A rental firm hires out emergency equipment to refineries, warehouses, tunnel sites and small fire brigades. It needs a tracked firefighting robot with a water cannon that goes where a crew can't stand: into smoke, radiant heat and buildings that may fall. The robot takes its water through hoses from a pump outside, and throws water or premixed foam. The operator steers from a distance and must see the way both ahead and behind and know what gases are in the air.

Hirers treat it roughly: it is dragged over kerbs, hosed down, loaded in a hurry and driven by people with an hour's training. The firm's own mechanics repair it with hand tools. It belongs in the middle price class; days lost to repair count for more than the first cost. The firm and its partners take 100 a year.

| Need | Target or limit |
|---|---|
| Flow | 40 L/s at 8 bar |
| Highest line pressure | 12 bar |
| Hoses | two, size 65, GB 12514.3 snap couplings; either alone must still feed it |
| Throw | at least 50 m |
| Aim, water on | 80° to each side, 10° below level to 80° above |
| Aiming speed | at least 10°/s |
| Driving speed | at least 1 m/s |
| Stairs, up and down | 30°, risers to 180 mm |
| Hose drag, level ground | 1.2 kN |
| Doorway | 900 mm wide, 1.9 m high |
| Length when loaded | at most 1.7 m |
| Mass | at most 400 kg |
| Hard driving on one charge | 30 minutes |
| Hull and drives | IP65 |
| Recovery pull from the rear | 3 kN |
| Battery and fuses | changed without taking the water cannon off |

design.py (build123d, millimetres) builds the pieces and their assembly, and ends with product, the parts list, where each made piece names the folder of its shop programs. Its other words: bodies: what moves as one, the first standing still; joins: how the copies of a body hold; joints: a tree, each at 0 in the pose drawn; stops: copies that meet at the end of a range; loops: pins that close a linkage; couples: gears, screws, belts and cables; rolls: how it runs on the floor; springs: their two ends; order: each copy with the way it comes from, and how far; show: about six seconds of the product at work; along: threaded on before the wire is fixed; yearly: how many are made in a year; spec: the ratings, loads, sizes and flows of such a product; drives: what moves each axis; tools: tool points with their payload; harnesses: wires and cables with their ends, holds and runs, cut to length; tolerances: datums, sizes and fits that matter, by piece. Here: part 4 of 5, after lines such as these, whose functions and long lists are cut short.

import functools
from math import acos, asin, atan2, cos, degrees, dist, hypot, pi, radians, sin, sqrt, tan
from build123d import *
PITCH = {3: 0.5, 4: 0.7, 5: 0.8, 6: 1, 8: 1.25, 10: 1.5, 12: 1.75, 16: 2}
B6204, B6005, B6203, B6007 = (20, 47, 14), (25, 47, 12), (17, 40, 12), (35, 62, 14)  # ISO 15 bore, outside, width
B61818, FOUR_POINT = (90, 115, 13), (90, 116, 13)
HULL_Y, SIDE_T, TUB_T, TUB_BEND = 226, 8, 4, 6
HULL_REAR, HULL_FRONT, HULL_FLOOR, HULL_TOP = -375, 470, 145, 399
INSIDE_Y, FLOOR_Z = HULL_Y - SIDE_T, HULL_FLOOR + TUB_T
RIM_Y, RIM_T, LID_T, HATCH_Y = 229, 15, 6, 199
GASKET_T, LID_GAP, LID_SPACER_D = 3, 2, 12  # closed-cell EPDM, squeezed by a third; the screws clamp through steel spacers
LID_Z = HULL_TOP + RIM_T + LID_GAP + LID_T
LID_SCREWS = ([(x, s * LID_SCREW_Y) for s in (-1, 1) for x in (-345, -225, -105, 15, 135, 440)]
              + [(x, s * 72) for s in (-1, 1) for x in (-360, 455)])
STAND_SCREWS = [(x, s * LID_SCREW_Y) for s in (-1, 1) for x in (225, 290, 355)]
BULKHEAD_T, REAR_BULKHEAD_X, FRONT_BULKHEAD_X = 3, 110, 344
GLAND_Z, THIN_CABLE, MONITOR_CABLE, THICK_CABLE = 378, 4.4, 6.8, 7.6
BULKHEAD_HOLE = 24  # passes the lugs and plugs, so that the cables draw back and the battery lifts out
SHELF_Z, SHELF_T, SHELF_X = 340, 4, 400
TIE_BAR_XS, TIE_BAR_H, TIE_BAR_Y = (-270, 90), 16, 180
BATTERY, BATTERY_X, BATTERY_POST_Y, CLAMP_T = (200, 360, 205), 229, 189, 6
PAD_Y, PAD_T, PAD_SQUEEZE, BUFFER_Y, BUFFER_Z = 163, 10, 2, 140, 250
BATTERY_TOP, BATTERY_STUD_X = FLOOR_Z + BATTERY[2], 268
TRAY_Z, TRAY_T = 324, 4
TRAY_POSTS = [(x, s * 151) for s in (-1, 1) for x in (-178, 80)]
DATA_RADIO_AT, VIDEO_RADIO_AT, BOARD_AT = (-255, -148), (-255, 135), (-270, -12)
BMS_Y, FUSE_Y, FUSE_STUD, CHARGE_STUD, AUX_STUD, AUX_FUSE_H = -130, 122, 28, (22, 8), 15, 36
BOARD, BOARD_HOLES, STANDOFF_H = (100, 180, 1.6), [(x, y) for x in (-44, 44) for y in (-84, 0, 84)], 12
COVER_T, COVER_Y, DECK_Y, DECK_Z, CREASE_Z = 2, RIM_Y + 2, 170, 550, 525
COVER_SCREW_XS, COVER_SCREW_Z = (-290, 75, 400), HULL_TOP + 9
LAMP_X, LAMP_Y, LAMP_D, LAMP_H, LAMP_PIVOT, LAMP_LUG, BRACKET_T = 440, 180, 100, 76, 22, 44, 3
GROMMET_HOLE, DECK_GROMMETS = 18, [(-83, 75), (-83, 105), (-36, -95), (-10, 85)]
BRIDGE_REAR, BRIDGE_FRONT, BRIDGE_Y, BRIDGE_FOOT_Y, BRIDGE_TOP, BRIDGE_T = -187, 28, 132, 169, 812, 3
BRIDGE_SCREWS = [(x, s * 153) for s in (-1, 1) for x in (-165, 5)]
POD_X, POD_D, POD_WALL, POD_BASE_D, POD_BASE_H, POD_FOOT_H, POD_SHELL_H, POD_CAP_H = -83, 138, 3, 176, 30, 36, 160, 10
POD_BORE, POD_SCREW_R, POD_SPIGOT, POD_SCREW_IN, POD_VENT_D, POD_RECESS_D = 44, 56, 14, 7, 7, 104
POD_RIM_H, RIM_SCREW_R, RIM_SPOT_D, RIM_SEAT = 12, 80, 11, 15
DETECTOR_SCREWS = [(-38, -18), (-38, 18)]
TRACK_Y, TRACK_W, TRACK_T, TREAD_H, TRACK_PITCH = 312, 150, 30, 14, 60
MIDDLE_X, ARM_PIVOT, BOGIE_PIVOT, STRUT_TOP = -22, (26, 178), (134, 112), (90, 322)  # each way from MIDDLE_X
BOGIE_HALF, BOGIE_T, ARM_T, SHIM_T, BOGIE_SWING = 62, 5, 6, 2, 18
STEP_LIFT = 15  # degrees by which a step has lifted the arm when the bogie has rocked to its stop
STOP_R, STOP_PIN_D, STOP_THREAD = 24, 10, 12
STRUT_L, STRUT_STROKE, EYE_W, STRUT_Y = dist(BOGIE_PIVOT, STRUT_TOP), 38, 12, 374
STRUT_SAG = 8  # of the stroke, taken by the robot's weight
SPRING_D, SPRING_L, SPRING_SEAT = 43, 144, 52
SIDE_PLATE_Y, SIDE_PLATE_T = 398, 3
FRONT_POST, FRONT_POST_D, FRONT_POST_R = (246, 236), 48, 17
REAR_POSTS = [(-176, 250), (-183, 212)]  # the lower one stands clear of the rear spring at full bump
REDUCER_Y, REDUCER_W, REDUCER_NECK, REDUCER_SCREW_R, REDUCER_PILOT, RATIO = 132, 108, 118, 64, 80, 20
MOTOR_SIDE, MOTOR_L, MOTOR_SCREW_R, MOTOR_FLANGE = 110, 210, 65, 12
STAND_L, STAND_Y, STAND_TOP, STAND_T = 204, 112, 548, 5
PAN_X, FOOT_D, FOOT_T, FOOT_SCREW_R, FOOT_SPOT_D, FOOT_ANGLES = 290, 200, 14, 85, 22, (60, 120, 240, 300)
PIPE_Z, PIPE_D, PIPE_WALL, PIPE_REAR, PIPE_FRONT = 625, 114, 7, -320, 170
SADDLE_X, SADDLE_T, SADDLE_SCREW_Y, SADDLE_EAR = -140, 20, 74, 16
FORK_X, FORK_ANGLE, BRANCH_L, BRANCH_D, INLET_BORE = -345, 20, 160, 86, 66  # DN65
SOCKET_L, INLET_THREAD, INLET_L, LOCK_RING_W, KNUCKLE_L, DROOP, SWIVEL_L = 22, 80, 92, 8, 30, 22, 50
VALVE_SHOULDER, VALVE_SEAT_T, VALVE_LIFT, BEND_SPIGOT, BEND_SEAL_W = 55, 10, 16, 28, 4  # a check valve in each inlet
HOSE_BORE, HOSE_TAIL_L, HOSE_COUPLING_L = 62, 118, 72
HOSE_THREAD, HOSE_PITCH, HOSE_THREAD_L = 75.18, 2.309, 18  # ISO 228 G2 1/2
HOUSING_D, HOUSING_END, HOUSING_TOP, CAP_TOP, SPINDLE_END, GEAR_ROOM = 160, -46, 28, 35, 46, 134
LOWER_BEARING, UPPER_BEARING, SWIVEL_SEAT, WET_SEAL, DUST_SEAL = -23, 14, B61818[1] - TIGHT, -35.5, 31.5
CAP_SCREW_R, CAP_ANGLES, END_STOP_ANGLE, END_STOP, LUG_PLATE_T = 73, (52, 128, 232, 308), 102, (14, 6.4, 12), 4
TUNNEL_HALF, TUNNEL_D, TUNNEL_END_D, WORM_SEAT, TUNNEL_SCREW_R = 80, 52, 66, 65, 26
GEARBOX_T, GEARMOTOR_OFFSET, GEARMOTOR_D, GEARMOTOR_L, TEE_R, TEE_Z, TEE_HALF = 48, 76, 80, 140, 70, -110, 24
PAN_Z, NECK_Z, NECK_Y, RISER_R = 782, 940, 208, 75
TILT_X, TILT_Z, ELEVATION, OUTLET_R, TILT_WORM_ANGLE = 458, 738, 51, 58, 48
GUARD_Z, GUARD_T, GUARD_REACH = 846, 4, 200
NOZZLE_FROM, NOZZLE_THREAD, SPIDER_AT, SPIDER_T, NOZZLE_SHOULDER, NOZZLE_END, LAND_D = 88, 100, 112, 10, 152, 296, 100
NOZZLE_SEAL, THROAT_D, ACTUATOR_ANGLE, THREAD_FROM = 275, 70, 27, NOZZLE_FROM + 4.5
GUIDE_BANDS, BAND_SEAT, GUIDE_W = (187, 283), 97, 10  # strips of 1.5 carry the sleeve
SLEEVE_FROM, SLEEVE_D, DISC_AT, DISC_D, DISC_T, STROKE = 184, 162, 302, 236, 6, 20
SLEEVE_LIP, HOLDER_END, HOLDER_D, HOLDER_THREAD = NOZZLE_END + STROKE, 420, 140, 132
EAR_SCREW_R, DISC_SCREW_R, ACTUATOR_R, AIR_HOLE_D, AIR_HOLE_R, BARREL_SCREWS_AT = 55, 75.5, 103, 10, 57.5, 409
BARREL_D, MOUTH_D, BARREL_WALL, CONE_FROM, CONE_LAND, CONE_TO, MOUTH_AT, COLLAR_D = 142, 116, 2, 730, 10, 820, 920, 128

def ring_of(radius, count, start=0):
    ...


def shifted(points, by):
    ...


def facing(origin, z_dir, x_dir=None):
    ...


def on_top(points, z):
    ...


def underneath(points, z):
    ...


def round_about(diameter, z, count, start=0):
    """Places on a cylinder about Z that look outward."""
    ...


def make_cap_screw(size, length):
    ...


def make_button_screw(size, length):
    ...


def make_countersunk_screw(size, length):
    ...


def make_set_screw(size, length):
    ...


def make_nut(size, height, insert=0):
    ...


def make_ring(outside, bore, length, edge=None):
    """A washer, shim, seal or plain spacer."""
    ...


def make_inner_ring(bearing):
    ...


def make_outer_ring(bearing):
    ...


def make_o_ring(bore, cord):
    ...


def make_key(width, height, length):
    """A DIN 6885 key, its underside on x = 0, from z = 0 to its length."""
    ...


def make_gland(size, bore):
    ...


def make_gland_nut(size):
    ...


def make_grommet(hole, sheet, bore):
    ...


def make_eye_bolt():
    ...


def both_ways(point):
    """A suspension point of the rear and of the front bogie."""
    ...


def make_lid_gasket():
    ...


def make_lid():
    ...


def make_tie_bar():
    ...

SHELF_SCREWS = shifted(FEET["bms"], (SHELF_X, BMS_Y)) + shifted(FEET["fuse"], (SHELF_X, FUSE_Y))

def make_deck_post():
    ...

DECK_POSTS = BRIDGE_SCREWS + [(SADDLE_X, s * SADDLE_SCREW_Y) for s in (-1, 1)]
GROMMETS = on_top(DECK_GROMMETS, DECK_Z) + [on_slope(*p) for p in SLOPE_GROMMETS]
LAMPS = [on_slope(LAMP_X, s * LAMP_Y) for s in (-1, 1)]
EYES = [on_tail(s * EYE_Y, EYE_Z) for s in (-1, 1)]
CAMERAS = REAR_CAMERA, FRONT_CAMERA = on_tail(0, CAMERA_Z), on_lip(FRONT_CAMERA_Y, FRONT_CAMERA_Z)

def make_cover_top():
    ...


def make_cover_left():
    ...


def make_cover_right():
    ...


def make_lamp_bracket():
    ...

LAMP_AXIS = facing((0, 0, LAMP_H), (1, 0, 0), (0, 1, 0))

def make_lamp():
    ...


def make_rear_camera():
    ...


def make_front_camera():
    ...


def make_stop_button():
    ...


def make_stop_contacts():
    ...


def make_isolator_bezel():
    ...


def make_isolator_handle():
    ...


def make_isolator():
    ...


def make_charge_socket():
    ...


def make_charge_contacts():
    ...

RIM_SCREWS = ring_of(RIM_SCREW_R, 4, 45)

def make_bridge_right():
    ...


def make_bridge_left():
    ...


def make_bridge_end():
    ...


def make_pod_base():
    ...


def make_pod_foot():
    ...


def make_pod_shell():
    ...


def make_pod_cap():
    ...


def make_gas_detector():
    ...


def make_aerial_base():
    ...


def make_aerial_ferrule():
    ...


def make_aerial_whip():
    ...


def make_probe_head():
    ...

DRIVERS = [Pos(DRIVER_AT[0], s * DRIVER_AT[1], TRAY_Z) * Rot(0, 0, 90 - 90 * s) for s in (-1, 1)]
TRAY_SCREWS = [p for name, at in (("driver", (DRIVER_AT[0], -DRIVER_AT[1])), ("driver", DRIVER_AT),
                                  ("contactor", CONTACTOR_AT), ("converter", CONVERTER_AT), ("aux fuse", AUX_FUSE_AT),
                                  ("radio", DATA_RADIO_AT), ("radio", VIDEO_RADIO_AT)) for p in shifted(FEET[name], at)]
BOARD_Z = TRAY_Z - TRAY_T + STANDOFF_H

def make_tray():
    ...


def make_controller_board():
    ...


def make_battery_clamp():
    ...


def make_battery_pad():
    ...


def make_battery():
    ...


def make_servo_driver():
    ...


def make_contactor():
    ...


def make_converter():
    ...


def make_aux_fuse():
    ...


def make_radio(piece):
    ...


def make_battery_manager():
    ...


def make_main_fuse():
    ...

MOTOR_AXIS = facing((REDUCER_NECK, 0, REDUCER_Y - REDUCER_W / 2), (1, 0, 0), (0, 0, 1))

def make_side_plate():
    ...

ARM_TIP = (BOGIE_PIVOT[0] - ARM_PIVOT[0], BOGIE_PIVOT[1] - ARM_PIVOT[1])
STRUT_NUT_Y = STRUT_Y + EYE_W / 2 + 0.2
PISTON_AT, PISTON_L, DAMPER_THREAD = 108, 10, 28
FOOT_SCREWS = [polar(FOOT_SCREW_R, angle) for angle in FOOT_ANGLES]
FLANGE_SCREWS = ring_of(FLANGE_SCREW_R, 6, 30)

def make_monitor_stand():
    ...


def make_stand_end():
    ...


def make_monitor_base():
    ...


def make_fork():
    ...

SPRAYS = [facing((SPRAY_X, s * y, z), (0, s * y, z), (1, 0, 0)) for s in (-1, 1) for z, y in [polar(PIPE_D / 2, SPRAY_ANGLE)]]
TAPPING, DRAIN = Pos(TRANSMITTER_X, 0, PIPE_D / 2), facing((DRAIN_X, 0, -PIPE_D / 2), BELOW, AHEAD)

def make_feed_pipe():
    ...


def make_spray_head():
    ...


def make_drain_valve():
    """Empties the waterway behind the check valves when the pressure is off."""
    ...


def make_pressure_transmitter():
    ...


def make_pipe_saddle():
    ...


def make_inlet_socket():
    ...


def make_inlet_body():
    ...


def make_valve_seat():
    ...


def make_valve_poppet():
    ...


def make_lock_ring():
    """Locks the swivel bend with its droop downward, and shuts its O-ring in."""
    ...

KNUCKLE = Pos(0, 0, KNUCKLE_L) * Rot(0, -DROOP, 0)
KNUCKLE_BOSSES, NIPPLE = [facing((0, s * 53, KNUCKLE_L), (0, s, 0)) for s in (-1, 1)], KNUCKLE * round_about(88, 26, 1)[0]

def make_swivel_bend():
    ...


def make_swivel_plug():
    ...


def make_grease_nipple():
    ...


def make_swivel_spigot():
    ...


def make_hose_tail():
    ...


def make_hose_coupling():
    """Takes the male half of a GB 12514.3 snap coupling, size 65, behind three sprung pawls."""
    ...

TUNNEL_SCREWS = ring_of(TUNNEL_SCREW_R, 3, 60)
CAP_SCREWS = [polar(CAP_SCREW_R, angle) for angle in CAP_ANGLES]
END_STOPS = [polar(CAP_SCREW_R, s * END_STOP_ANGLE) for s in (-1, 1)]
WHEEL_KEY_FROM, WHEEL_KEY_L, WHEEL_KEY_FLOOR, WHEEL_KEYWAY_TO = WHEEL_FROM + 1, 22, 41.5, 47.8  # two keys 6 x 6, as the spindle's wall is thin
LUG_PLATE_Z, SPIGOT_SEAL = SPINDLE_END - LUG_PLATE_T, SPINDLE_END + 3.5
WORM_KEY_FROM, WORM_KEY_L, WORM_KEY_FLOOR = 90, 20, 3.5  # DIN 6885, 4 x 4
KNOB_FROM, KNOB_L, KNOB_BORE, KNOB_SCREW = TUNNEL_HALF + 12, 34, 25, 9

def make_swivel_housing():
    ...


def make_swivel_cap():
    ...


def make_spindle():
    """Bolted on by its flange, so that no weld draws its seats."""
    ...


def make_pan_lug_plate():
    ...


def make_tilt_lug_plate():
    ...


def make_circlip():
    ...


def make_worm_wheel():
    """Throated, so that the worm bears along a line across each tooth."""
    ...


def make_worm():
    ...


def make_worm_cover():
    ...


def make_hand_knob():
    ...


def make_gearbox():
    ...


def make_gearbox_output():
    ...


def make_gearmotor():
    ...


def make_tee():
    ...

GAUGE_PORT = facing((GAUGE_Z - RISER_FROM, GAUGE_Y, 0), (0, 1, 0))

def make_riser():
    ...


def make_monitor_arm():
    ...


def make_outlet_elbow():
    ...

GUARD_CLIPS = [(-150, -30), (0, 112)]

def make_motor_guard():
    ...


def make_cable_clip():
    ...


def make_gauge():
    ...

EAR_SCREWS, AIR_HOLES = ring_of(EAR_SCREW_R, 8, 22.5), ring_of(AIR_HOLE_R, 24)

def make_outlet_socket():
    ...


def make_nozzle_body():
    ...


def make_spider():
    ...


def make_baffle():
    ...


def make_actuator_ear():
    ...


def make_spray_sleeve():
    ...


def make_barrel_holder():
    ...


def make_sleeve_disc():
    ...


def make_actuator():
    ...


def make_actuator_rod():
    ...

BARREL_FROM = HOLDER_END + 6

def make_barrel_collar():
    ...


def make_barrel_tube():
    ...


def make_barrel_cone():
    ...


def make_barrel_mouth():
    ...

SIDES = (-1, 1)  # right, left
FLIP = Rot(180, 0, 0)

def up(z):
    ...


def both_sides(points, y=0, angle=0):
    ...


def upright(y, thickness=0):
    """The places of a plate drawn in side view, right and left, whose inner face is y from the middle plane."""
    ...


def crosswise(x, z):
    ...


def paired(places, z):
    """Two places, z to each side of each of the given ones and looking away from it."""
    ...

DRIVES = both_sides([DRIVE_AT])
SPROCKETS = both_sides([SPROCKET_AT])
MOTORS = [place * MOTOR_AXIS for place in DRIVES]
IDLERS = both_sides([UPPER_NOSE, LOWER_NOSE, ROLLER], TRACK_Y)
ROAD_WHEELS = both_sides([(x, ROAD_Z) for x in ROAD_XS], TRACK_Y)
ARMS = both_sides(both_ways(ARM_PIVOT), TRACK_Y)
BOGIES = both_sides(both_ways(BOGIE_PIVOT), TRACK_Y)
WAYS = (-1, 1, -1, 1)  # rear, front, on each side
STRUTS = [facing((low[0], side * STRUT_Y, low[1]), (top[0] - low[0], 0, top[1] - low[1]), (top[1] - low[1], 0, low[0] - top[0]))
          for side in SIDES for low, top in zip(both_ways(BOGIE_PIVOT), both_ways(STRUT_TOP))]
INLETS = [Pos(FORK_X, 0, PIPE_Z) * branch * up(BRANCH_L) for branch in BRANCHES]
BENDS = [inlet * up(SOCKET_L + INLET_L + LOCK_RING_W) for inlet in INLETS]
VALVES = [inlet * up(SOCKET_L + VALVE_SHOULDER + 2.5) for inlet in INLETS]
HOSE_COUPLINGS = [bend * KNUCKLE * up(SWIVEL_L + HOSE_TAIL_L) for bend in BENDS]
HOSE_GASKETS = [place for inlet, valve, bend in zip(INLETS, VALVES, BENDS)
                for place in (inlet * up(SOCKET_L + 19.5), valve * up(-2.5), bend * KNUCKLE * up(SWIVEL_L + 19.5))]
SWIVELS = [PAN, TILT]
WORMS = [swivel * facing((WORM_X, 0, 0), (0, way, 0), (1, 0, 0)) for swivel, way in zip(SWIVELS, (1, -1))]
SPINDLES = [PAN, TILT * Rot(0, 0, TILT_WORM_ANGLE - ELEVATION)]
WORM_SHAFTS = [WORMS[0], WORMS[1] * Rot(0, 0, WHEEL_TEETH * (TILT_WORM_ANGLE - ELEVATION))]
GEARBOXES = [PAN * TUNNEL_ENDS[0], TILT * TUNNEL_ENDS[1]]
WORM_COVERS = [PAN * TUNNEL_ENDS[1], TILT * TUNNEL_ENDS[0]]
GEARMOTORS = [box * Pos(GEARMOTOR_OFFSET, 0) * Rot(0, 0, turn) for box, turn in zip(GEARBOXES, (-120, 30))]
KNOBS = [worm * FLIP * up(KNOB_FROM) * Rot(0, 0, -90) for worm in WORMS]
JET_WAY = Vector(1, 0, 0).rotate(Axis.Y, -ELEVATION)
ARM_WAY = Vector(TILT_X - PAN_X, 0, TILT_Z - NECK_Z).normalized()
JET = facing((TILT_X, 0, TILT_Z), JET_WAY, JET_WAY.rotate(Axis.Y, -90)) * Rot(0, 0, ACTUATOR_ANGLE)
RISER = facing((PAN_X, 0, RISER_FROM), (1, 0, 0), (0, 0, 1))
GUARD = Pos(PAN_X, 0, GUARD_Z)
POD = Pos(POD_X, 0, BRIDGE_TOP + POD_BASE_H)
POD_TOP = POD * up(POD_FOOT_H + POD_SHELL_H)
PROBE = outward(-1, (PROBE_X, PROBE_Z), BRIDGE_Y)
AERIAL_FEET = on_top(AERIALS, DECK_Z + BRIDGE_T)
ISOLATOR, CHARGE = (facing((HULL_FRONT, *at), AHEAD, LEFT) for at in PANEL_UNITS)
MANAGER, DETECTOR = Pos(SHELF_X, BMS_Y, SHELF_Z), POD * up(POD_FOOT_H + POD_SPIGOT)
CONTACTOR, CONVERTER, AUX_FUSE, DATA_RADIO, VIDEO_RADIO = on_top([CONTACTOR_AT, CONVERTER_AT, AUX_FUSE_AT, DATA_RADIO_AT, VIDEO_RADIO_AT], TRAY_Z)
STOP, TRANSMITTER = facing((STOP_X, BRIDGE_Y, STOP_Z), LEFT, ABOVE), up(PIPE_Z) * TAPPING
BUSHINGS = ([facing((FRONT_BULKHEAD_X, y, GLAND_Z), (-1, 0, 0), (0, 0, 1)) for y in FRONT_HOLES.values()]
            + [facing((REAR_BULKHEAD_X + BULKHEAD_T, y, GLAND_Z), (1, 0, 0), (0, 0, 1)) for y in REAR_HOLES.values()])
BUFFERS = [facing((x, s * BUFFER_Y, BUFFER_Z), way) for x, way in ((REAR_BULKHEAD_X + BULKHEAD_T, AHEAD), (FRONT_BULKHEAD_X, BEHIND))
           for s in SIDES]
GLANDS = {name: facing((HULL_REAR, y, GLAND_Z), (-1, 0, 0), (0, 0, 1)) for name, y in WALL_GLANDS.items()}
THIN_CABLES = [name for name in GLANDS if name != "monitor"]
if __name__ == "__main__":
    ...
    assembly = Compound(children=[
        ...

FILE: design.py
        *[p * make_nut(10, 8.4, 3) for p in both_sides(both_ways(STRUT_TOP), STRUT_NUT_Y)],  # Strut nut
        *[p * make_side_plate() for p in upright(SIDE_PLATE_Y, SIDE_PLATE_T)],  # Side plate
        *[p * make_button_screw(8, 16) for p in both_sides(REAR_POSTS, SIDE_PLATE_Y + SIDE_PLATE_T)],  # Rear plate screw
        *[p * make_button_screw(5, 12) for p in both_sides(shifted(ring_of(FRONT_POST_R, 4), FRONT_POST), SIDE_PLATE_Y + SIDE_PLATE_T)],  # Front plate screw

        Pos(BATTERY_X, 0, FLOOR_Z) * make_battery(),  # Battery-1
        *[Pos(BATTERY_X, s * PAD_Y, BATTERY_TOP - PAD_SQUEEZE / 2) * make_battery_pad() for s in SIDES],  # Battery pad
        *[p * make_ring(40, 0, 15, 3) for p in BUFFERS],  # Battery buffer
        Pos(BATTERY_X, 0, BATTERY_TOP + PAD_T - PAD_SQUEEZE) * make_battery_clamp(),  # Battery clamp-1
        *[Pos(BATTERY_X, s * BATTERY_POST_Y, BATTERY_TOP + PAD_T - PAD_SQUEEZE + CLAMP_T) * make_cap_screw(6, 16) for s in SIDES],  # Battery screw
        MANAGER * make_battery_manager(),  # Battery manager-1
        Pos(SHELF_X, FUSE_Y, SHELF_Z) * make_main_fuse(),  # Main fuse-1
        *[p * make_cap_screw(4, 8) for p in on_top(SHELF_SCREWS, SHELF_Z + 3)],  # Shelf screw
        ISOLATOR * make_isolator(),  # Isolator-1
        ISOLATOR * make_isolator_bezel(),  # Isolator bezel-1
        ISOLATOR * make_isolator_handle(),  # Isolator handle-1
        CHARGE * make_charge_socket(),  # Charge socket-1
        CHARGE * make_charge_contacts(),  # Charge contacts-1
        *[p * make_grommet(BULKHEAD_HOLE, BULKHEAD_T, THICK_CABLE + 0.2) for p in BUSHINGS],  # Bulkhead grommet
        *[GLANDS[name] * make_gland(12, THIN_CABLE + 0.2) for name in THIN_CABLES],  # Wall gland
        GLANDS["monitor"] * make_gland(12, MONITOR_CABLE + 0.2),  # Monitor gland-1
        *[p * FLIP * up(TUB_T) * make_gland_nut(12) for p in GLANDS.values()],  # Wall gland nut
        up(TRAY_Z - TRAY_T) * make_tray(),  # Tray-1
        *[p * make_cap_screw(6, 16) for p in on_top(TRAY_POSTS, TRAY_Z)],  # Tray screw
        *[p * make_servo_driver() for p in DRIVERS],  # Servo driver
        CONTACTOR * make_contactor(),  # Contactor-1
        CONVERTER * make_converter(),  # Converter-1
        AUX_FUSE * make_aux_fuse(),  # Aux fuse-1
        DATA_RADIO * make_radio("Data radio"),  # Data radio-1
        VIDEO_RADIO * make_radio("Video radio"),  # Video radio-1
        *[p * make_cap_screw(4, 8) for p in on_top(TRAY_SCREWS, TRAY_Z + 3)],  # Unit screw
        *[p * make_ring(4.2, 3, STANDOFF_H) for p in on_top(shifted(BOARD_HOLES, BOARD_AT), TRAY_Z - TRAY_T)],  # Standoff
        Pos(*BOARD_AT, BOARD_Z) * make_controller_board(),  # Controller board-1
        *[p * make_cap_screw(3, 8) for p in on_top(shifted(BOARD_HOLES, BOARD_AT), BOARD_Z + BOARD[2])],  # Board screw

        up(HULL_TOP + RIM_T) * make_lid_gasket(),  # Lid gasket-1
        *[p * make_ring(LID_SPACER_D, 6.4, LID_GAP) for p in on_top(LID_SCREWS + STAND_SCREWS, HULL_TOP + RIM_T)],  # Lid spacer
        up(LID_Z - LID_T) * make_lid(),  # Lid-1
        *[p * make_deck_post() for p in on_top(DECK_POSTS, LID_Z)],  # Deck post
        *[Pos(x, 0, LID_Z) * make_tie_bar() for x in TIE_BAR_XS],  # Tie bar
        *[p * make_button_screw(6, 14) for p in on_top(LID_SCREWS, LID_Z)],  # Lid screw
        Pos(PAN_X, 0, LID_Z) * make_monitor_stand(),  # Monitor stand-1
        *[crosswise(PAN_X + x, LID_Z) * make_stand_end() for x in (-STAND_L / 2, STAND_L / 2 - STAND_T)],  # Stand end
        *[p * make_nut(12, 10) for p in underneath(shifted(FOOT_SCREWS, (PAN_X, 0)), STAND_TOP - STAND_T)],  # Weld nut
        *[p * make_cap_screw(6, 20) for p in on_top(STAND_SCREWS, LID_Z + STAND_T)],  # Stand screw
        Pos() * make_cover_top(),  # Cover top-1
        Pos() * make_cover_right(),  # Cover right-1
        Pos() * make_cover_left(),  # Cover left-1
        *[p * make_button_screw(6, 12) for p in both_sides([(x, COVER_SCREW_Z) for x in COVER_SCREW_XS], COVER_Y)],  # Cover screw
        *[p * make_grommet(GROMMET_HOLE, COVER_T, 10) for p in GROMMETS],  # Grommet
        *[p * make_lamp_bracket() for p in LAMPS],  # Lamp bracket
        *[p * up(BRACKET_T) * make_button_screw(8, 16) for p in LAMPS],  # Bracket screw
        *[p * FLIP * up(COVER_T) * make_nut(8, 6.8, 2.4) for p in LAMPS],  # Bracket nut
        *[p * make_lamp() for p in LAMPS],  # Lamp
        *[p * LAMP_AXIS * up(19) * make_ring(LAMP_D - 14, 0, 3) for p in LAMPS],  # Lamp lens
        *[lamp * p * make_cap_screw(6, 12) for lamp in LAMPS for p in both_sides([(0, LAMP_PIVOT)], LAMP_LUG / 2 + BRACKET_T)],  # Lamp screw
        REAR_CAMERA * make_rear_camera(),  # Rear camera-1
        FRONT_CAMERA * make_front_camera(),  # Front camera-1
        *[p * FLIP * up(COVER_T) * make_nut(16, 8) for p in CAMERAS],  # Camera nut
        *[p * make_eye_bolt() for p in EYES],  # Eye bolt
        *[p * FLIP * up(COVER_T) * make_nut(6, 5.2, 1.8) for p in EYES],  # Eye nut

        up(DECK_Z) * make_bridge_right(),  # Bridge right-1
        up(DECK_Z) * make_bridge_left(),  # Bridge left-1
        *[crosswise(x, DECK_Z) * make_bridge_end() for x in (BRIDGE_REAR, BRIDGE_FRONT - BRIDGE_T)],  # Bridge end
        *[p * make_button_screw(8, 20) for p in on_top(BRIDGE_SCREWS, DECK_Z + BRIDGE_T)],  # Bridge screw
        *[p * make_aerial_base() for p in AERIAL_FEET],  # Aerial base
        *[p * make_aerial_ferrule() for p in AERIAL_FEET],  # Aerial ferrule
        *[p * make_aerial_whip() for p in AERIAL_FEET],  # Aerial whip
        PROBE * make_probe_head(),  # Probe head-1
        PROBE * facing((0, -18, 18), (0, -1, 0)) * make_ring(30, 0, 80, 2),  # Probe filter-1
        *[p * FLIP * up(BRIDGE_T) * make_nut(12, 6) for p in (*AERIAL_FEET, PROBE)],  # Panel nut
        STOP * make_stop_button(),  # Stop button-1
        STOP * make_stop_contacts(),  # Stop contacts-1
        Pos(POD_X, 0, BRIDGE_TOP) * make_pod_base(),  # Pod base-1
        *[POD * p * make_cap_screw(6, 25) for p in on_top(RIM_SCREWS, RIM_SEAT - POD_BASE_H)],  # Rim screw
        *[POD * p * make_nut(6, 5.2, 1.8) for p in underneath(RIM_SCREWS, -POD_BASE_H - BRIDGE_T)],  # Rim nut
        POD * make_pod_foot(),  # Pod foot-1
        POD * up(POD_FOOT_H) * make_pod_shell(),  # Pod shell-1
        POD_TOP * make_pod_cap(),  # Pod cap-1
        *[POD * p * make_cap_screw(6, 45) for p in underneath(ring_of(POD_SCREW_R, 4, 45), -POD_BASE_H - BRIDGE_T)],  # Pod screw
        *[POD_TOP * p * make_button_screw(4, 10) for z in (POD_SCREW_IN - POD_SHELL_H, -POD_SCREW_IN) for p in round_about(POD_D, z, 3, 60)],  # Shell screw
        DETECTOR * make_gas_detector(),  # Gas detector-1
        *[POD * p * make_button_screw(4, 12) for p in underneath(DETECTOR_SCREWS, POD_FOOT_H + POD_SPIGOT - 6)],  # Detector screw

        Pos(PAN_X, 0, STAND_TOP) * make_monitor_base(),  # Monitor base-1
        *[p * make_cap_screw(12, 30) for p in on_top(shifted(FOOT_SCREWS, (PAN_X, 0)), STAND_TOP + FOOT_T - 1)],  # Foot screw
        up(PIPE_Z) * make_feed_pipe(),  # Feed pipe-1
        *[up(PIPE_Z) * p * make_spray_head() for p in SPRAYS],  # Spray head
        up(PIPE_Z) * DRAIN * make_drain_valve(),  # Drain valve-1
        TRANSMITTER * make_pressure_transmitter(),  # Pressure transmitter-1
        crosswise(SADDLE_X, DECK_Z) * make_pipe_saddle(),  # Pipe saddle-1
        *[Pos(SADDLE_X, s * SADDLE_SCREW_Y, DECK_Z + SADDLE_EAR) * make_cap_screw(8, 35) for s in SIDES],  # Saddle screw
        Pos(FORK_X, 0, PIPE_Z) * make_fork(),  # Fork-1
        *[p * make_inlet_socket() for p in INLETS],  # Inlet socket
        *[p * up(SOCKET_L) * make_inlet_body() for p in INLETS],  # Inlet body
        *[p * make_valve_seat() for p in VALVES],  # Valve seat
        *[p * make_valve_poppet() for p in VALVES],  # Valve poppet
        *[p * up(-LOCK_RING_W) * make_lock_ring() for p in BENDS],  # Lock ring
        *[p * up(-LOCK_RING_W - BEND_SEAL_W / 2) * make_o_ring(76, 3) for p in BENDS],  # Bend seal
        *[p * make_swivel_bend() for p in BENDS],  # Swivel bend
        *[bend * p * make_swivel_plug() for bend in BENDS for p in KNUCKLE_BOSSES],  # Swivel plug
        *[p * NIPPLE * make_grease_nipple() for p in BENDS],  # Grease nipple
        *[p * KNUCKLE * make_swivel_spigot() for p in BENDS],  # Swivel spigot
        *[p * KNUCKLE * up(SWIVEL_L) * make_hose_tail() for p in BENDS],  # Hose tail
        *[p * make_ring(79, INLET_BORE, 3) for p in HOSE_GASKETS],  # Hose gasket
        *[p * make_hose_coupling() for p in HOSE_COUPLINGS],  # Hose coupling
        *[p * up(HOSE_THREAD_L - 0.5) * make_ring(74, HOSE_BORE, 3) for p in HOSE_COUPLINGS],  # Coupling gasket

        *[p * make_spindle() for p in SPINDLES],  # Spindle
        *[p * up(SPIGOT_SEAL) * make_o_ring(82, 2) for p in SPINDLES],  # Spigot seal
        SPINDLES[0] * up(LUG_PLATE_Z) * make_pan_lug_plate(),  # Pan lug plate-1
        SPINDLES[1] * up(LUG_PLATE_Z) * make_tilt_lug_plate(),  # Tilt lug plate-1
        *[s * p * make_countersunk_screw(6, 20) for s in SPINDLES for p in underneath(FLANGE_SCREWS, CAP_TOP + 1)],  # Flange screw
        *[p * make_swivel_housing() for p in SWIVELS],  # Swivel housing
        *[p * make_swivel_cap() for p in SWIVELS],  # Swivel cap
        *[s * p * make_button_screw(6, 20) for s in SWIVELS for p in on_top(CAP_SCREWS, CAP_TOP)],  # Cap screw
        *[s * p * make_ring(*END_STOP) for s in SWIVELS for p in on_top(END_STOPS, CAP_TOP)],  # End stop
        *[s * p * make_button_screw(6, 35) for s in SWIVELS for p in on_top(END_STOPS, CAP_TOP + END_STOP[2])],  # End stop screw
        *[p * up(UPPER_BEARING) * make_inner_ring(FOUR_POINT) for p in SWIVELS],  # Cap bearing inner
        *[p * up(UPPER_BEARING) * make_outer_ring(FOUR_POINT) for p in SWIVELS],  # Cap bearing outer
        *[p * up(LOWER_BEARING) * make_inner_ring(B61818) for p in SWIVELS],  # Swivel bearing inner
        *[p * up(LOWER_BEARING) * make_outer_ring(B61818) for p in SWIVELS],  # Swivel bearing outer
        *[p * up(LOWER_BEARING) * make_circlip() for p in SWIVELS],  # Circlip
        *[p * up(WET_SEAL) * make_o_ring(89, 3.5) for p in SWIVELS],  # Wet seal
        *[p * up(DUST_SEAL) * make_o_ring(96.5, 2) for p in SWIVELS],  # Dust seal
        *[p * make_worm_wheel() for p in SPINDLES],  # Worm wheel
        *[p * Rot(0, 0, angle) * Pos(WHEEL_KEY_FLOOR, 0, WHEEL_KEY_FROM) * make_key(6, 6, WHEEL_KEY_L) for p in SPINDLES for angle in (0, 180)],  # Wheel key
        *[p * make_worm() for p in WORM_SHAFTS],  # Worm
        *[p * Pos(WORM_KEY_FLOOR, 0, WORM_KEY_FROM) * make_key(4, 4, WORM_KEY_L) for p in WORM_SHAFTS],  # Worm key
        *[p * make_inner_ring(B6203) for p in paired(WORMS, WORM_SEAT)],  # Worm bearing inner
        *[p * make_outer_ring(B6203) for p in paired(WORMS, WORM_SEAT)],  # Worm bearing outer
        *[p * make_worm_cover() for p in WORM_COVERS],  # Worm cover
        *[p * up(1) * make_ring(22, 12, 5, 0.3) for p in WORM_COVERS],  # Worm seal
        *[c * p * make_button_screw(5, 16) for c in WORM_COVERS for p in on_top(TUNNEL_SCREWS, 6)],  # Worm cover screw
        *[p * make_hand_knob() for p in KNOBS],  # Hand knob
        *[p * round_about(11.97, KNOB_SCREW, 1)[0] * up(12) * make_set_screw(6, 12) for p in KNOBS],  # Knob screw
        *[p * make_gearbox() for p in GEARBOXES],  # Gearbox
        *[p * up(TUNNEL_HALF) * make_gearbox_output() for p in WORM_SHAFTS],  # Gearbox output
        *[p * make_gearmotor() for p in GEARMOTORS],  # Gearmotor
        *[g * p * make_cap_screw(5, 60) for g in GEARBOXES for p in on_top(TUNNEL_SCREWS, GEARBOX_T)],  # Gearbox screw
        GEARMOTORS[0] * make_tee(),  # Pan tee-1
        RISER * make_riser(),  # Riser-1
        RISER * GAUGE_PORT * make_gauge(),  # Pressure gauge-1
        facing((PAN_X, -RISER_R, NECK_Z), Vector(0, -1, 0).cross(ARM_WAY), (0, -1, 0)) * make_monitor_arm(),  # Monitor arm-1
        GUARD * make_motor_guard(),  # Motor guard-1
        *[GUARD * p * make_cable_clip() for p in on_top(GUARD_CLIPS, GUARD_T)],  # Cable clip
        *[GUARD * p * make_button_screw(4, 8) for p in on_top(shifted(GUARD_CLIPS, (12, 0)), GUARD_T + 3)],  # Clip screw

        facing((TILT_X, -OUTLET_R, TILT_Z), Vector(0, 1, 0).cross(JET_WAY), (0, 1, 0)) * make_outlet_elbow(),  # Outlet elbow-1
        JET * make_outlet_socket(),  # Outlet socket-1
        JET * make_nozzle_body(),  # Nozzle body-1
        JET * up(NOZZLE_FROM + 2) * make_o_ring(97, 3.5),  # Nozzle seal-1
        JET * up(SPIDER_AT) * make_spider(),  # Spider-1
        JET * make_baffle(),  # Baffle-1
        JET * up(SPIDER_AT) * FLIP * make_nut(12, 10.8, 3.6),  # Baffle nut-1
        JET * up(NOZZLE_SEAL) * make_o_ring(93, 3.5),  # Sleeve seal-1
        *[JET * up(z) * make_ring(LAND_D - 0.06, BAND_SEAT, GUIDE_W, 0.3) for z in GUIDE_BANDS],  # Guide band
        JET * up(NOZZLE_SHOULDER) * make_actuator_ear(),  # Actuator ear-1
        *[JET * p * make_cap_screw(4, 12) for p in on_top(EAR_SCREWS, NOZZLE_SHOULDER + DISC_T)],  # Ear screw
        JET * Pos(ACTUATOR_R, 0) * make_actuator(),  # Actuator-1
        JET * Pos(ACTUATOR_R, 0) * make_actuator_rod(),  # Actuator rod-1
        *[JET * Pos(ACTUATOR_R, 0) * p * make_button_screw(8, 16) for p in (up(NOZZLE_SHOULDER) * FLIP, up(DISC_AT + DISC_T))],  # Actuator screw
        JET * make_spray_sleeve(),  # Spray sleeve-1
        JET * up(DISC_AT) * make_sleeve_disc(),  # Sleeve disc-1
        *[JET * p * make_cap_screw(4, 12) for p in on_top(ring_of(DISC_SCREW_R, 6, 30), DISC_AT + DISC_T)],  # Disc screw
        JET * make_barrel_holder(),  # Barrel holder-1
        JET * make_barrel_collar(),  # Barrel collar-1
        JET * up(BARREL_FROM) * make_barrel_tube(),  # Barrel tube-1
        JET * up(CONE_FROM) * make_barrel_cone(),  # Barrel cone-1
        JET * up(CONE_TO) * make_barrel_mouth(),  # Barrel mouth-1
        *[JET * p * make_button_screw(5, 12) for p in round_about(HOLDER_D, BARREL_SCREWS_AT, 10)],  # Barrel screw
    ])


# ---------------------------------------------------------------- pieces

RED, BLACK, ANODISED, PALE = "#c8202a paint", "black paint", "#1c1d20 anodised", "#cfcdbb paint"
S235, S355, DC01, CRMO = "mild steel S235", "structural steel S355", "steel DC01", "alloy steel 42CrMo4"
ALU, SHEET_ALU, CAST_ALU = "aluminium 6061-T6", "aluminium 5052-H32", "aluminium A356"
STAINLESS, BRONZE = "stainless steel 304", "phosphor bronze"

MADE = [
    (S235, RED, ["Hull tub", "Hull rim", "Rear bulkhead", "Front bulkhead", "Shelf", "Tow eye", "Tray post", "Battery post",
                 "Rear post", "Front post", "Stay boss", "Tensioner pad", "Chain cover", "Chain guard"]),
    (S355, RED, ["Hull side", "Strut post", "Post foot", "Arm pin", "Roller stub", "Bogie plate", "Arm tube", "Monitor stand",
                 "Stand end", "Pan lug plate", "Tilt lug plate"]),
    (CRMO, RED, ["Arm plate", "Nose carrier"]),
    (DC01, RED, ["Cover top", "Cover right", "Cover left"]),
    (DC01, BLACK, ["Lamp bracket"]),
    (S355, "zinc steel", ["End washer", "Idler spacer", "Battery clamp"]),
    (CRMO, "zinc steel", ["Drive shaft", "Sprocket shaft", "Nose axle", "Axle collar", "Road axle", "Bogie pin", "Stop pin"]),
    (CRMO, "blackened steel", ["Worm"]),
    ("wear steel 450 HB", BLACK, ["Sprocket"]),
    (ALU, "aluminium", ["Shaft sleeve", "Cover spacer"]),
    (ALU, ANODISED, ["Right case plate", "Left case plate", "Right outer plate", "Left outer plate", "Eccentric", "Case spacer",
                     "Sprocket drum", "Upper nose wheel", "Lower nose wheel", "Road wheel", "Return roller", "Pod base", "Inlet body",
                     "Lock ring", "Hose tail", "Spindle", "Hand knob", "Nozzle body", "Baffle", "Actuator ear", "Spray sleeve",
                     "Sleeve disc", "Barrel holder"]),
    (ALU, RED, ["Deck post", "Feed pipe", "Pipe saddle", "Inlet socket", "Swivel cap", "Worm cover", "Outlet socket"]),
    (ALU, PALE, ["Pod foot", "Pod shell", "Pod cap"]),
    (CAST_ALU, RED, ["Monitor base", "Fork", "Swivel housing", "Riser", "Monitor arm", "Outlet elbow"]),
    (SHEET_ALU, RED, ["Lid", "Tie bar", "Motor guard", "Side plate", "Bridge right", "Bridge left", "Bridge end"]),
    (SHEET_ALU, "aluminium", ["Tray"]),
    (STAINLESS, "stainless steel", ["Spider", "Barrel collar", "Barrel tube", "Barrel cone", "Barrel mouth"]),
    (BRONZE, "bronze", ["Arm bush", "Bogie bush"]),
    ("spring steel", BLACK, ["Spring", "Rear spring"]),
    ("rubber EPDM", "black rubber", ["Battery pad"]),
    ("foam", "black rubber", ["Lid gasket"]),
    ("FR4", "green plastic", ["Controller board"]),
]


def thread(male, size, places, length, pitch=None):
    """Threads that run from each place against its z."""
    return [{"male": male, "d": size, "pitch": pitch or PITCH[size], "from": place.position, "to": (place * up(-length)).position}
            for place in places]


def unit(name, finish, grams, threads=None, material=None):
    extra = {key: value for key, value in (("threads", threads), ("material", material)) if value}
    return {"bought": name, "finish": finish, "grams": grams, **extra}


STANDARD = {
    "ISO4762 M3x8": ["Board screw"], "ISO4762 M4x8": ["Shelf screw", "Unit screw"], "ISO4762 M4x12": ["Ear screw", "Disc screw"],
    "ISO4762 M5x60": ["Gearbox screw"], "ISO4762 M6x12": ["Lamp screw"], "ISO4762 M6x16": ["Battery screw", "Tray screw"],
    "ISO7380 M6x20": ["Cap screw"], "ISO4762 M6x45": ["Pod screw"], "ISO4762 M8x25": ["Motor screw", "Reducer screw"],
    "ISO4762 M6x20": ["Stand screw"], "ISO7380 M6x14": ["Lid screw"], "ISO4035 M10": ["Jack nut"],
    "ISO4762 M8x35": ["Saddle screw"], "ISO4762 M8x45": ["Sleeve screw"], "ISO4762 M10x45": ["Stay screw"],
    "ISO4762 M10x25": ["Carrier screw"], "ISO4762 M12x30": ["Foot screw"], "ISO4762 M12x150": ["Case screw"],
    "ISO4762 M6x25": ["Rim screw"], "ISO4762 M6x30": ["Pinch screw"], "ISO10642 M6x20": ["Flange screw"],
    "ISO7380 M4x10": ["Shell screw"], "ISO7380 M4x12": ["Detector screw"], "ISO7380 M6x35": ["End stop screw"],
    "ISO7380 M4x8": ["Clip screw"], "ISO7380 M5x12": ["Front plate screw", "Barrel screw"],
    "ISO7380 M5x16": ["Worm cover screw"], "ISO7380 M6x12": ["Cover screw"],
    "ISO7380 M8x16": ["Axle screw", "Rear plate screw", "Bracket screw", "Actuator screw"],
    "ISO7380 M8x20": ["Bridge screw"], "ISO7380 M8x50": ["Chain cover screw"],
    "ISO7380 M10x20": ["End screw", "Arm screw"], "ISO4017 M10x90": ["Jack screw"], "ISO2338 10x60": ["Drum pin"],
    "ISO4026 M6x12": ["Knob screw"], "ISO7089 M10": ["Carrier washer"], "ISO7089 M12": ["Case washer"], "ISO7089 M16": ["Axle washer"],
    "ISO7040 M8": ["Bracket nut"], "ISO7040 M10": ["Bogie nut", "Strut nut"], "ISO7040 M12": ["Baffle nut"],
    "ISO7040 M6": ["Eye nut", "Rim nut"], "ISO4035 M12x1.5": ["Panel nut"], "ISO4035 M16x1.5": ["Camera nut"],
    "STANDOFF M3x12": ["Standoff"], "BEARING 6203": ["Worm bearing inner", "Worm bearing outer"],
    "ORING 89x3.5": ["Wet seal"], "ORING 96.5x2": ["Dust seal", "Hull seal"], "ORING 93x3.5": ["Sleeve seal"],
    "ORING 97x3.5": ["Nozzle seal"], "ORING 82x2": ["Spigot seal"], "ORING 76x3": ["Bend seal"],
}

REDUCER = "right-angle planetary reducer, size 115, 20:1, 300 N m, hollow output 25 with keyway"
MOTOR = "servo motor 48 V 2 kW 3000 rpm, 110 flange, with encoder and spring-applied brake"
GEARMOTOR = "geared servo motor 24 V 80 W, 30:1, 7 N m, IP67, with CAN driver and absolute encoder"
ACTUATOR = "linear actuator 24 V 24 W 800 N, stroke 20, self-locking, with end switches"
DAMPER = "coil-over damper, 223 between eyes, stroke 38"
HOSE_SWIVEL = "hose swivel DN65 with 22 degree bend, M80 x 2, 16 bar"
CHECK_VALVE = "screw-in check valve DN65, M80 x 2, 16 bar, opens at 0.1 bar"
AERIAL, LAMP = "whip aerial 960 with loading coil, SMA", "LED work lamp 24 V 18 W, IP67"
PROBE_NAME = "temperature and humidity probe 12 V 0.3 W, RS485"
BEARING_6007, BEARING_61818 = "ball bearing 6007-2RS C3, 35 x 62 x 14", "ball bearing 61818-2RS, 90 x 115 x 13"
BEARING_6005, BEARING_6204 = "ball bearing 6005-2RS C3, 25 x 47 x 12", "ball bearing 6204-2RS C3, 20 x 47 x 14"
FOUR_POINT_NAME = "sealed four-point contact ball bearing, 90 x 116 x 13"  # takes the water's thrust, 7.6 kN at 12 bar


def panel_threads(male, wall):
    return thread(male, 22, [up(-wall)], 10 if male else 12, 1)

HANDLE = "quarter-turn handle with detents for a 22 mm hole, IP67"
PIECES = {
    **{name: {"folder": name.lower().replace(" ", "_"), "material": material, "finish": finish}
       for material, finish, names in MADE for name in names},
    **{name: {"bought": part, **({"finish": "stainless steel"} if part.startswith(("ISO7380", "ISO7040")) else {})}
       for part, names in STANDARD.items() for name in names},
    "Reducer": unit(REDUCER, "dark grey paint", 7630, thread(False, 8, on_top(ring_of(REDUCER_SCREW_R, 4, 45), REDUCER_Y)
                    + [MOTOR_AXIS * p for p in on_top(ring_of(MOTOR_SCREW_R, 4, 45), 0)], 20)),
    "Reducer output": unit(REDUCER, "steel", 970),
    "Reducer input": unit(REDUCER, "steel", 600),
    "Track motor": unit(MOTOR, BLACK, 8500),
    "Motor shaft": unit(MOTOR, "steel", 480),
    "Drive key": unit("parallel key DIN 6885 A 8 x 7 x 80", "steel", 34),
    "Sprocket key": unit("parallel key DIN 6885 A 10 x 8 x 80", "steel", 49),
    "Wheel key": unit("parallel key DIN 6885 A 6 x 6 x 22", "steel", 6),
    "Worm key": unit("parallel key DIN 6885 A 4 x 4 x 20", "steel", 2),
    "Shaft seal": unit("rotary shaft seal DIN 3760, 35 x 52 x 7", "black rubber", 15, material="rubber NBR"),
    "Shaft bearing inner": unit(BEARING_6007, "steel", 50),
    "Shaft bearing outer": unit(BEARING_6007, "steel", 105),
    "Idler bearing inner": unit(BEARING_6005, "steel", 28),
    "Idler bearing outer": unit(BEARING_6005, "steel", 53),
    "Wheel bearing inner": unit(BEARING_6204, "steel", 35),
    "Wheel bearing outer": unit(BEARING_6204, "steel", 73),
    "Axle nut": unit("flange lock nut DIN 6926 M16, stainless", "stainless steel", 42, thread(False, 16, [FLIP], 15.3)),
    "Swivel bearing inner": unit(BEARING_61818, "steel", 100),
    "Swivel bearing outer": unit(BEARING_61818, "steel", 180),
    "Cap bearing inner": unit(FOUR_POINT_NAME, "steel", 105),
    "Cap bearing outer": unit(FOUR_POINT_NAME, "steel", 200),
    "Worm wheel": unit("throated worm wheel, module 2.5, 50 teeth, right hand, CuSn12, bore 90 with two keyways", "bronze", 950, material=BRONZE),
    "Chain wheel": unit("chain sprocket 10B, 17 hardened teeth, hexagon bore 30", "steel", 460),
    "Chain": unit("roller chain ISO 606 10B-1, 50 links", "blackened steel", 750),
    "Track": unit("flame-retardant rubber track 150 x 60 x 44 with aramid cord", "black rubber", 11500, material="rubber CR"),
    "Arm washer": unit("washer ISO 7094, 10", "zinc steel", 19),
    "Lid spacer": unit("spacer washer 6.4 x 12 x 2, stainless", "stainless steel", 1.3),
    "End stop": unit("spacer sleeve 6.4 x 14 x 12, stainless", "stainless steel", 11),
    "Battery buffer": unit("self-adhesive rubber buffer 40 x 15", "black rubber", 22, material="rubber EPDM"),
    "Worm seal": unit("rotary shaft seal 12 x 22 x 5", "black rubber", 3, material="rubber NBR"),
    "Wall gland nut": unit("gland lock nut M12 x 1.5", "nickel", 2, thread(False, 12, [up(2.8)], 2.8, 1.5)),
    "Axle shim": unit("supporting washer DIN 988, 20 x 28 x 2", "steel", 5),
    "Damper rod": unit(DAMPER, "chrome", 150),
    "Damper tube": unit(DAMPER, BLACK, 300, thread(True, DAMPER_THREAD, [up(SPRING_SEAT + SPRING_L + 6)], 26, 1.5)),
    "Preload ring": unit("spring preload ring M28 x 1.5", ANODISED, 13, thread(False, DAMPER_THREAD, [up(6)], 6, 1.5)),
    "Battery": unit("lithium iron phosphate battery 51 V 50 Ah with thermistors, cell protection and handles", "#27476e paint", 26000),
    "Battery manager": unit("battery management unit, 16 cells, 150 A, RS485, with charge port", "aluminium", 550),
    "Main fuse": unit("fuse block 80 V with a 100 A and a 25 A fuse on one input stud", "black plastic", 190),
    "Isolator": unit("battery isolator switch 150 A 60 V", "black plastic", 180, panel_threads(False, TUB_T)),
    "Isolator bezel": unit(HANDLE, "black plastic", 25, panel_threads(True, TUB_T)),
    "Isolator handle": unit(HANDLE, "red plastic", 15),
    "Charge socket": unit("charge socket 58 V 20 A with cap, IP67", "black plastic", 40, panel_threads(True, TUB_T)),
    "Charge contacts": unit("socket back shell with terminals, 30 A", "black plastic", 30, panel_threads(False, TUB_T)),
    "Stop button": unit("emergency stop button, 40 mm head, IP67", "red plastic", 40, panel_threads(True, BRIDGE_T)),
    "Stop contacts": unit("sealed switch block, normally closed, 24 V 3 A", "black plastic", 35, panel_threads(False, BRIDGE_T)),
    "Bulkhead grommet": unit("split grommet for an 8 mm cable and a 24 mm hole in 3 mm sheet", "black rubber", 5, material="rubber EPDM"),
    "Monitor gland": unit("cable gland M12 x 1.5, clamps 5 to 7", "nickel", 14, thread(True, 12, [Pos()], 8, 1.5)),
    "Wall gland": unit("cable gland M12 x 1.5, clamps 3 to 5", "nickel", 14, thread(True, 12, [Pos()], 8, 1.5)),
    "Servo driver": unit("servo driver 48 V 50 A, 125 A peak, CAN, with brake output", "aluminium", 750),
    "Contactor": unit("two-pole contactor 60 V 150 A with precharge, coil 24 V 8 W", "black plastic", 650),
    "Converter": unit("isolated DC/DC converter 48 V to 24 V 500 W, separate short-proof outputs of 12.5 A and 8 A", "aluminium", 480),
    "Aux fuse": unit("fuse 15 A 80 V in its holder with M6 studs", "black plastic", 60),
    "Data radio": unit("data radio 12 V 2 W, RS485", "aluminium", 220),
    "Video radio": unit("video transmitter 12 V 6 W with two camera inputs", "aluminium", 260),
    "Weld nut": unit("weld nut DIN 929 M12", "steel", 14, thread(False, 12, [up(10)], 10), S235),
    "Grommet": unit("grommet for an 18 mm hole in 2 mm sheet", "black rubber", 3, material="rubber EPDM"),
    "Lamp": unit(LAMP, BLACK, 420, thread(False, 6, both_sides([(0, LAMP_PIVOT)], LAMP_LUG / 2), 14)),
    "Lamp lens": unit(LAMP, "clear", 25),
    "Rear camera": unit("camera 12 V 2 W, IP68, on an M16 stem", BLACK, 380, thread(True, 16, [Pos()], 12, 1.5)),
    "Eye bolt": unit("eye bolt M6, stainless", "stainless steel", 25, thread(True, 6, [Pos()], 12)),
    "Aerial base": unit(AERIAL, "black plastic", 90, thread(True, 12, [Pos()], 13, 1.5)),
    "Aerial ferrule": unit(AERIAL, "chrome", 70),
    "Aerial whip": unit(AERIAL, "blackened steel", 80),
    "Probe head": unit(PROBE_NAME, RED, 50, thread(True, 12, [Pos()], 13, 1.5)),
    "Probe filter": unit(PROBE_NAME, "#d8d2bd plastic", 60),
    "Gas detector": unit("six-cell gas detector 12 V 2 W, IP66, RS485", "grey plastic", 300, thread(False, 4, underneath(DETECTOR_SCREWS, 0), 10)),
    "Front camera": unit("camera 12 V 2 W, 170 degrees wide, IP68, on an M16 stem", BLACK, 40, thread(True, 16, [Pos()], 12, 1.5)),
    "Pressure transmitter": unit("pressure transmitter 0 to 25 bar, 12 V 0.3 W, RS485, IP67, M12 x 1.5", "stainless steel", 90,
                                 thread(True, 12, [Pos()], 7, 1.5)),
    "Spray head": unit("cooling spray nozzle M12 x 1.5", "nickel", 16, thread(True, 12, [Pos()], 7, 1.5)),
    "Drain valve": unit("automatic drain valve M12 x 1.5, 16 bar, shuts above 0.3 bar", "nickel", 16, thread(True, 12, [Pos()], 7, 1.5)),
    "Valve seat": unit(CHECK_VALVE, "stainless steel", 210, thread(True, INLET_THREAD, [up(VALVE_SEAT_T)], VALVE_SEAT_T, 2)),
    "Valve poppet": unit(CHECK_VALVE, "stainless steel", 120),
    "Swivel bend": unit(HOSE_SWIVEL, ANODISED, 800, thread(True, INLET_THREAD, [up(1)], BEND_SPIGOT + 1, 2)
                        + thread(False, 12, KNUCKLE_BOSSES, 10, 1.5) + thread(False, 8, [NIPPLE], 6.5, 1)),
    "Swivel plug": unit("screw plug DIN 908 M12 x 1.5, stainless", "stainless steel", 14, thread(True, 12, [Pos()], 9, 1.5)),
    "Grease nipple": unit("grease nipple DIN 71412 M8 x 1, stainless", "stainless steel", 8, thread(True, 8, [Pos()], 5.5, 1)),
    "Hose coupling": unit("fire hose snap coupling GB 12514.3, size 65, female half with a 2.5 inch ISO 228 thread, 16 bar", ANODISED, 560,
                          thread(False, HOSE_THREAD, [FLIP], HOSE_THREAD_L + 2, HOSE_PITCH)),
    "Coupling gasket": unit("hose coupling gasket 74 x 62 x 3", "black rubber", 5, material="rubber EPDM"),
    "Guide band": {**unit("guide strip of filled PTFE, 10 x 1.5, cut for a 100 bore", "#6b5a3c plastic", 12, material="PTFE"), "flexible": True},
    "Swivel spigot": unit(HOSE_SWIVEL, ANODISED, 380, thread(True, INLET_THREAD, [up(SWIVEL_L + 20)], 20, 2)),
    "Hose gasket": unit("hose coupling gasket 79 x 66 x 3", "black rubber", 5, material="rubber EPDM"),
    "Circlip": {**unit("circlip DIN 471, 90 x 3", "blackened steel", 45, material="spring steel"), "flexible": True},
    "Gearbox": unit(GEARMOTOR, RED, 1000),
    "Gearbox output": unit(GEARMOTOR, "steel", 110),
    "Gearmotor": unit(GEARMOTOR, BLACK, 1300),
    "Pan tee": unit(GEARMOTOR, "#1f5fd0 plastic", 40),  # the maker's cable tee, fitted to the pan motor only
    "Pressure gauge": unit("pressure gauge 0 to 25 bar, 40 mm, with snubber, M12 x 1.5", "black plastic", 160, thread(True, 12, [Pos()], 9, 1.5)),
    "Cable clip": unit("P-clip for 7 mm cable, stainless with a silicone liner", "black rubber", 5),
    "Actuator": unit(ACTUATOR, BLACK, 520, thread(False, 8, underneath([(0, 0)], NOZZLE_SHOULDER + DISC_T), 14)),
    "Actuator rod": unit(ACTUATOR, "stainless steel", 90, thread(False, 8, [up(DISC_AT)], 14)),
}
PIECES["Baffle nut"]["material"] = "stainless steel 316"
PIECES["Inlet socket"]["threads"] = thread(True, INLET_THREAD, [up(SOCKET_L + 20)], 16, 2)
PIECES["Inlet body"]["threads"] = (thread(False, INLET_THREAD, [FLIP], 18, 2)
                                   + thread(False, INLET_THREAD, [up(INLET_L - BEND_SEAL_W)], INLET_L - BEND_SEAL_W - VALVE_SHOULDER - 4, 2))
PIECES["Lock ring"]["threads"] = thread(False, INLET_THREAD, [up(LOCK_RING_W)], LOCK_RING_W, 2)
PIECES["Spray sleeve"]["threads"] = thread(True, HOLDER_THREAD, [up(SLEEVE_LIP)], SLEEVE_LIP - DISC_AT - 3, 2)
PIECES["Barrel holder"]["threads"] = thread(False, HOLDER_THREAD, [up(DISC_AT) * FLIP], SLEEVE_LIP - DISC_AT, 2)
PIECES["Stop pin"]["threads"] = thread(True, STOP_THREAD, [up(-1.5)], ARM_T - 0.5, 1)
PIECES["Arm plate"]["threads"] = thread(False, STOP_THREAD, [Pos(ARM_TIP[0], ARM_TIP[1] - STOP_R, ARM_T / 2)], ARM_T, 1)
PIECES["Outlet socket"]["threads"] = thread(True, NOZZLE_THREAD, [up(SPIDER_AT)], 20, 2)
PIECES["Nozzle body"]["threads"] = thread(False, NOZZLE_THREAD, [up(THREAD_FROM) * FLIP], 24, 2)


# ---------------------------------------------------------------- bodies and joints

def nth(piece, k=0, each=1):
    """The names of the k-th set of so many copies."""
    return [f"{piece}-{k * each + n + 1}" for n in range(each)]


def one(piece, k=0):
    return f"{piece}-{k + 1}"


def every(piece, count):
    return nth(piece, 0, count)


def each_of(k, *pieces):
    return [one(piece, k) for piece in pieces]


def joint(name, on, place, kind="hinge", **more):
    return {"name": name, "type": kind, "on": on, "moves": name, "at": place.position, "axis": Plane(place).z_dir, **more}


def across(place):
    return facing(place.position, (0, 1, 0))


def arm_swing(travel):
    """The angle through which a suspension arm closes its damper by that travel."""
    arm, reach = dist(ARM_PIVOT, BOGIE_PIVOT), dist(ARM_PIVOT, STRUT_TOP)
    wide, shut = (acos((arm ** 2 + reach ** 2 - strut ** 2) / (2 * arm * reach)) for strut in (STRUT_L, STRUT_L - travel))
    return int(100 * degrees(wide - shut)) / 100


HANDS = ("right", "left")
STRUT_RANGE = [-STRUT_SAG, STRUT_STROKE - STRUT_SAG]
COILS = [one(piece, k) for k in (0, 1) for piece in ("Rear spring", "Spring")]
IDLER_PIECES = [one(piece, k) for k in (0, 1) for piece in ("Upper nose wheel", "Lower nose wheel", "Return roller")]
BODIES, JOINTS, STOPS, LOOPS, COUPLES, SPRINGS, JOINS = {"hull": ["Hull tub-1"]}, [], [], [], [], [], []


def join(kind, first, others):
    JOINS.extend([first, other, kind] for other in others)


def turned_by_track(name, wheel, side):
    COUPLES.append({"follows": name, "drive": f"{HANDS[side]} sprocket", "between": [wheel, one("Sprocket drum", 2 * side)],
                    "belt": one("Track", side)})


for k, hand in enumerate(HANDS):
    BODIES[f"{hand} drive"] = (each_of(k, "Drive shaft", "Reducer output", "Drive key")
                               + each_of(2 * k, "Chain wheel", "End washer", "End screw")
                               + nth("Shaft bearing inner", 2 * k, 2))
    BODIES[f"{hand} sprocket"] = (each_of(k, "Sprocket shaft", "Sprocket", "Sprocket key") + nth("Sprocket drum", k, 2) + nth("Drum pin", k, 2)
                                  + each_of(2 * k + 1, "Chain wheel", "End washer", "End screw")
                                  + nth("Shaft bearing inner", 2 * k + 1, 2))
    BODIES[f"{hand} rotor"] = each_of(k, "Motor shaft", "Reducer input")
    JOINTS += [joint(f"{hand} drive", "hull", across(DRIVES[k] * up(TRACK_Y))), joint(f"{hand} rotor", "hull", MOTORS[k]),
               joint(f"{hand} sprocket", "hull", across(SPROCKETS[k] * up(TRACK_Y)))]
    COUPLES += [{"follows": f"{hand} rotor", "drive": f"{hand} drive", "ratio": RATIO, "unit": True,
                 "between": each_of(k, "Reducer input", "Reducer output")},
                {"follows": f"{hand} sprocket", "drive": f"{hand} drive", "between": nth("Chain wheel", k, 2)[::-1],
                 "belt": one("Chain", k)}]
    join("press", one("Reducer input", k), nth("Motor shaft", k))  # keyed, and gripped by the reducer's clamping hub
    join("press", one("Shaft sleeve", k), nth("Shaft seal", k))
    join("weld", one("Chain cover", k), nth("Chain guard", k))
    for shaft, name in enumerate(("Drive shaft", "Sprocket shaft")):
        join("press", one(name, k), nth("Shaft bearing inner", 2 * k + shaft, 2))
        join("glue", one(name, k), nth("End screw", 2 * k + shaft))  # thread locker
    join("press", one("Sprocket", k), nth("Drum pin", k, 2))
    for n, plate in enumerate((f"{hand.title()} case plate-1", f"{hand.title()} outer plate-1")):
        join("press", one("Eccentric", 2 * k + n), nth("Shaft bearing outer", 4 * k + 2 + n))
        join("clamp", plate, nth("Eccentric", 2 * k + n))

for k, wheel in enumerate(IDLER_PIECES):
    name = f"{HANDS[k // 3]} {wheel[:-2].lower()}"
    BODIES[name] = [wheel] + nth("Idler bearing outer", k, 2)
    JOINTS.append(joint(name, "hull", across(IDLERS[k])))
    turned_by_track(name, wheel, k // 3)
    join("press", wheel, nth("Idler bearing outer", k, 2))

for k, way in enumerate(WAYS):
    name = f"{HANDS[k // 2]} {'front' if way > 0 else 'rear'}"
    arm, bogie, tube, rod = (f"{name} {link}" for link in ("arm", "bogie", "damper", "damper rod"))
    BODIES[arm] = (each_of(k, "Arm tube", "Bogie pin", "Bogie nut") + nth("Arm plate", k, 2) + nth("Arm bush", k, 2)
                   + nth("Stop pin", k, 2))
    BODIES[bogie] = (nth("Bogie plate", k, 2) + nth("Bogie bush", k, 2) + nth("Road axle", k, 2) + nth("Axle shim", k, 4)
                     + nth("Axle screw", k, 4) + nth("Wheel bearing inner", k, 4))
    BODIES[tube], BODIES[rod] = each_of(k, "Damper tube", "Preload ring"), nth("Damper rod", k)
    JOINTS += [joint(arm, "hull", facing(ARMS[k].position, (0, -way, 0)), range=[arm_swing(travel) for travel in STRUT_RANGE]),
               joint(bogie, arm, across(BOGIES[k]), range=[-BOGIE_SWING, BOGIE_SWING], after={arm: STEP_LIFT}),
               joint(tube, "hull", across(STRUTS[k] * up(STRUT_L))),
               joint(rod, tube, STRUTS[k] * up(PISTON_AT), "slide", range=STRUT_RANGE)]
    LOOPS.append({"between": [rod, arm], "at": STRUTS[k].position, "axis": (0, 1, 0)})
    STOPS += [{"joint": rod, "at": at, "between": each_of(k, "Damper rod", "Damper tube")} for at in STRUT_RANGE]
    STOPS += [{"joint": bogie, "at": s * BOGIE_SWING, "between": each_of(2 * k, "Bogie plate", "Stop pin")} for s in (-1, 1)]
    SPRINGS.append({"copy": COILS[k], "from": [rod, (STRUTS[k] * up(SPRING_SEAT)).position],
                    "to": [tube, (STRUTS[k] * up(SPRING_SEAT + SPRING_L)).position]})
    join("weld", one("Arm tube", k), nth("Arm plate", k, 2))
    join("press", one("Arm tube", k), nth("Arm bush", k, 2))
    for n in (2 * k, 2 * k + 1):
        wheel = f"{HANDS[k // 2]} road wheel {n % 4 + 1}"
        BODIES[wheel] = nth("Road wheel", n) + nth("Wheel bearing outer", n, 2)
        JOINTS.append(joint(wheel, bogie, across(ROAD_WHEELS[n])))
        turned_by_track(wheel, one("Road wheel", n), k // 2)
        join("press", one("Road wheel", n), nth("Wheel bearing outer", n, 2))
        join("press", one("Bogie plate", n), nth("Bogie bush", n))
        join("glue", one("Arm plate", n), nth("Stop pin", n))  # thread locker


def spindle_side(k):
    return (each_of(k, "Spindle", "Spigot seal", "Worm wheel", "Circlip", "Cap bearing inner", "Swivel bearing inner")
            + nth("Wheel key", k, 2) + nth("Flange screw", k, 6))


def housing_side(k):
    return (each_of(k, "Swivel housing", "Swivel cap", "Wet seal", "Dust seal", "Worm cover", "Worm seal", "Gearbox", "Gearmotor")
            + each_of(k, "Cap bearing outer", "Swivel bearing outer") + nth("Worm bearing outer", k, 2) + nth("Cap screw", k, 4)
            + nth("End stop", k, 2) + nth("End stop screw", k, 2) + nth("Worm cover screw", k, 3) + nth("Gearbox screw", k, 3))


BARREL = each_of(0, "Barrel collar", "Barrel tube", "Barrel cone", "Barrel mouth")
BODIES["pan"] = (housing_side(0) + housing_side(1) + every("Cable clip", 2) + every("Clip screw", 2)
                 + each_of(0, "Riser", "Monitor arm", "Motor guard", "Pressure gauge", "Pan tee"))
BODIES["tilt"] = (spindle_side(1) + every("Ear screw", len(EAR_SCREWS)) + every("Guide band", 2) + each_of(
    0, "Tilt lug plate", "Outlet elbow", "Outlet socket", "Nozzle body", "Spider", "Baffle", "Baffle nut", "Sleeve seal", "Actuator ear",
    "Nozzle seal", "Actuator", "Actuator screw"))
BODIES["spray"] = (each_of(0, "Spray sleeve", "Sleeve disc", "Barrel holder", "Actuator rod") + ["Actuator screw-2"] + BARREL
                   + every("Disc screw", 6) + every("Barrel screw", 10))
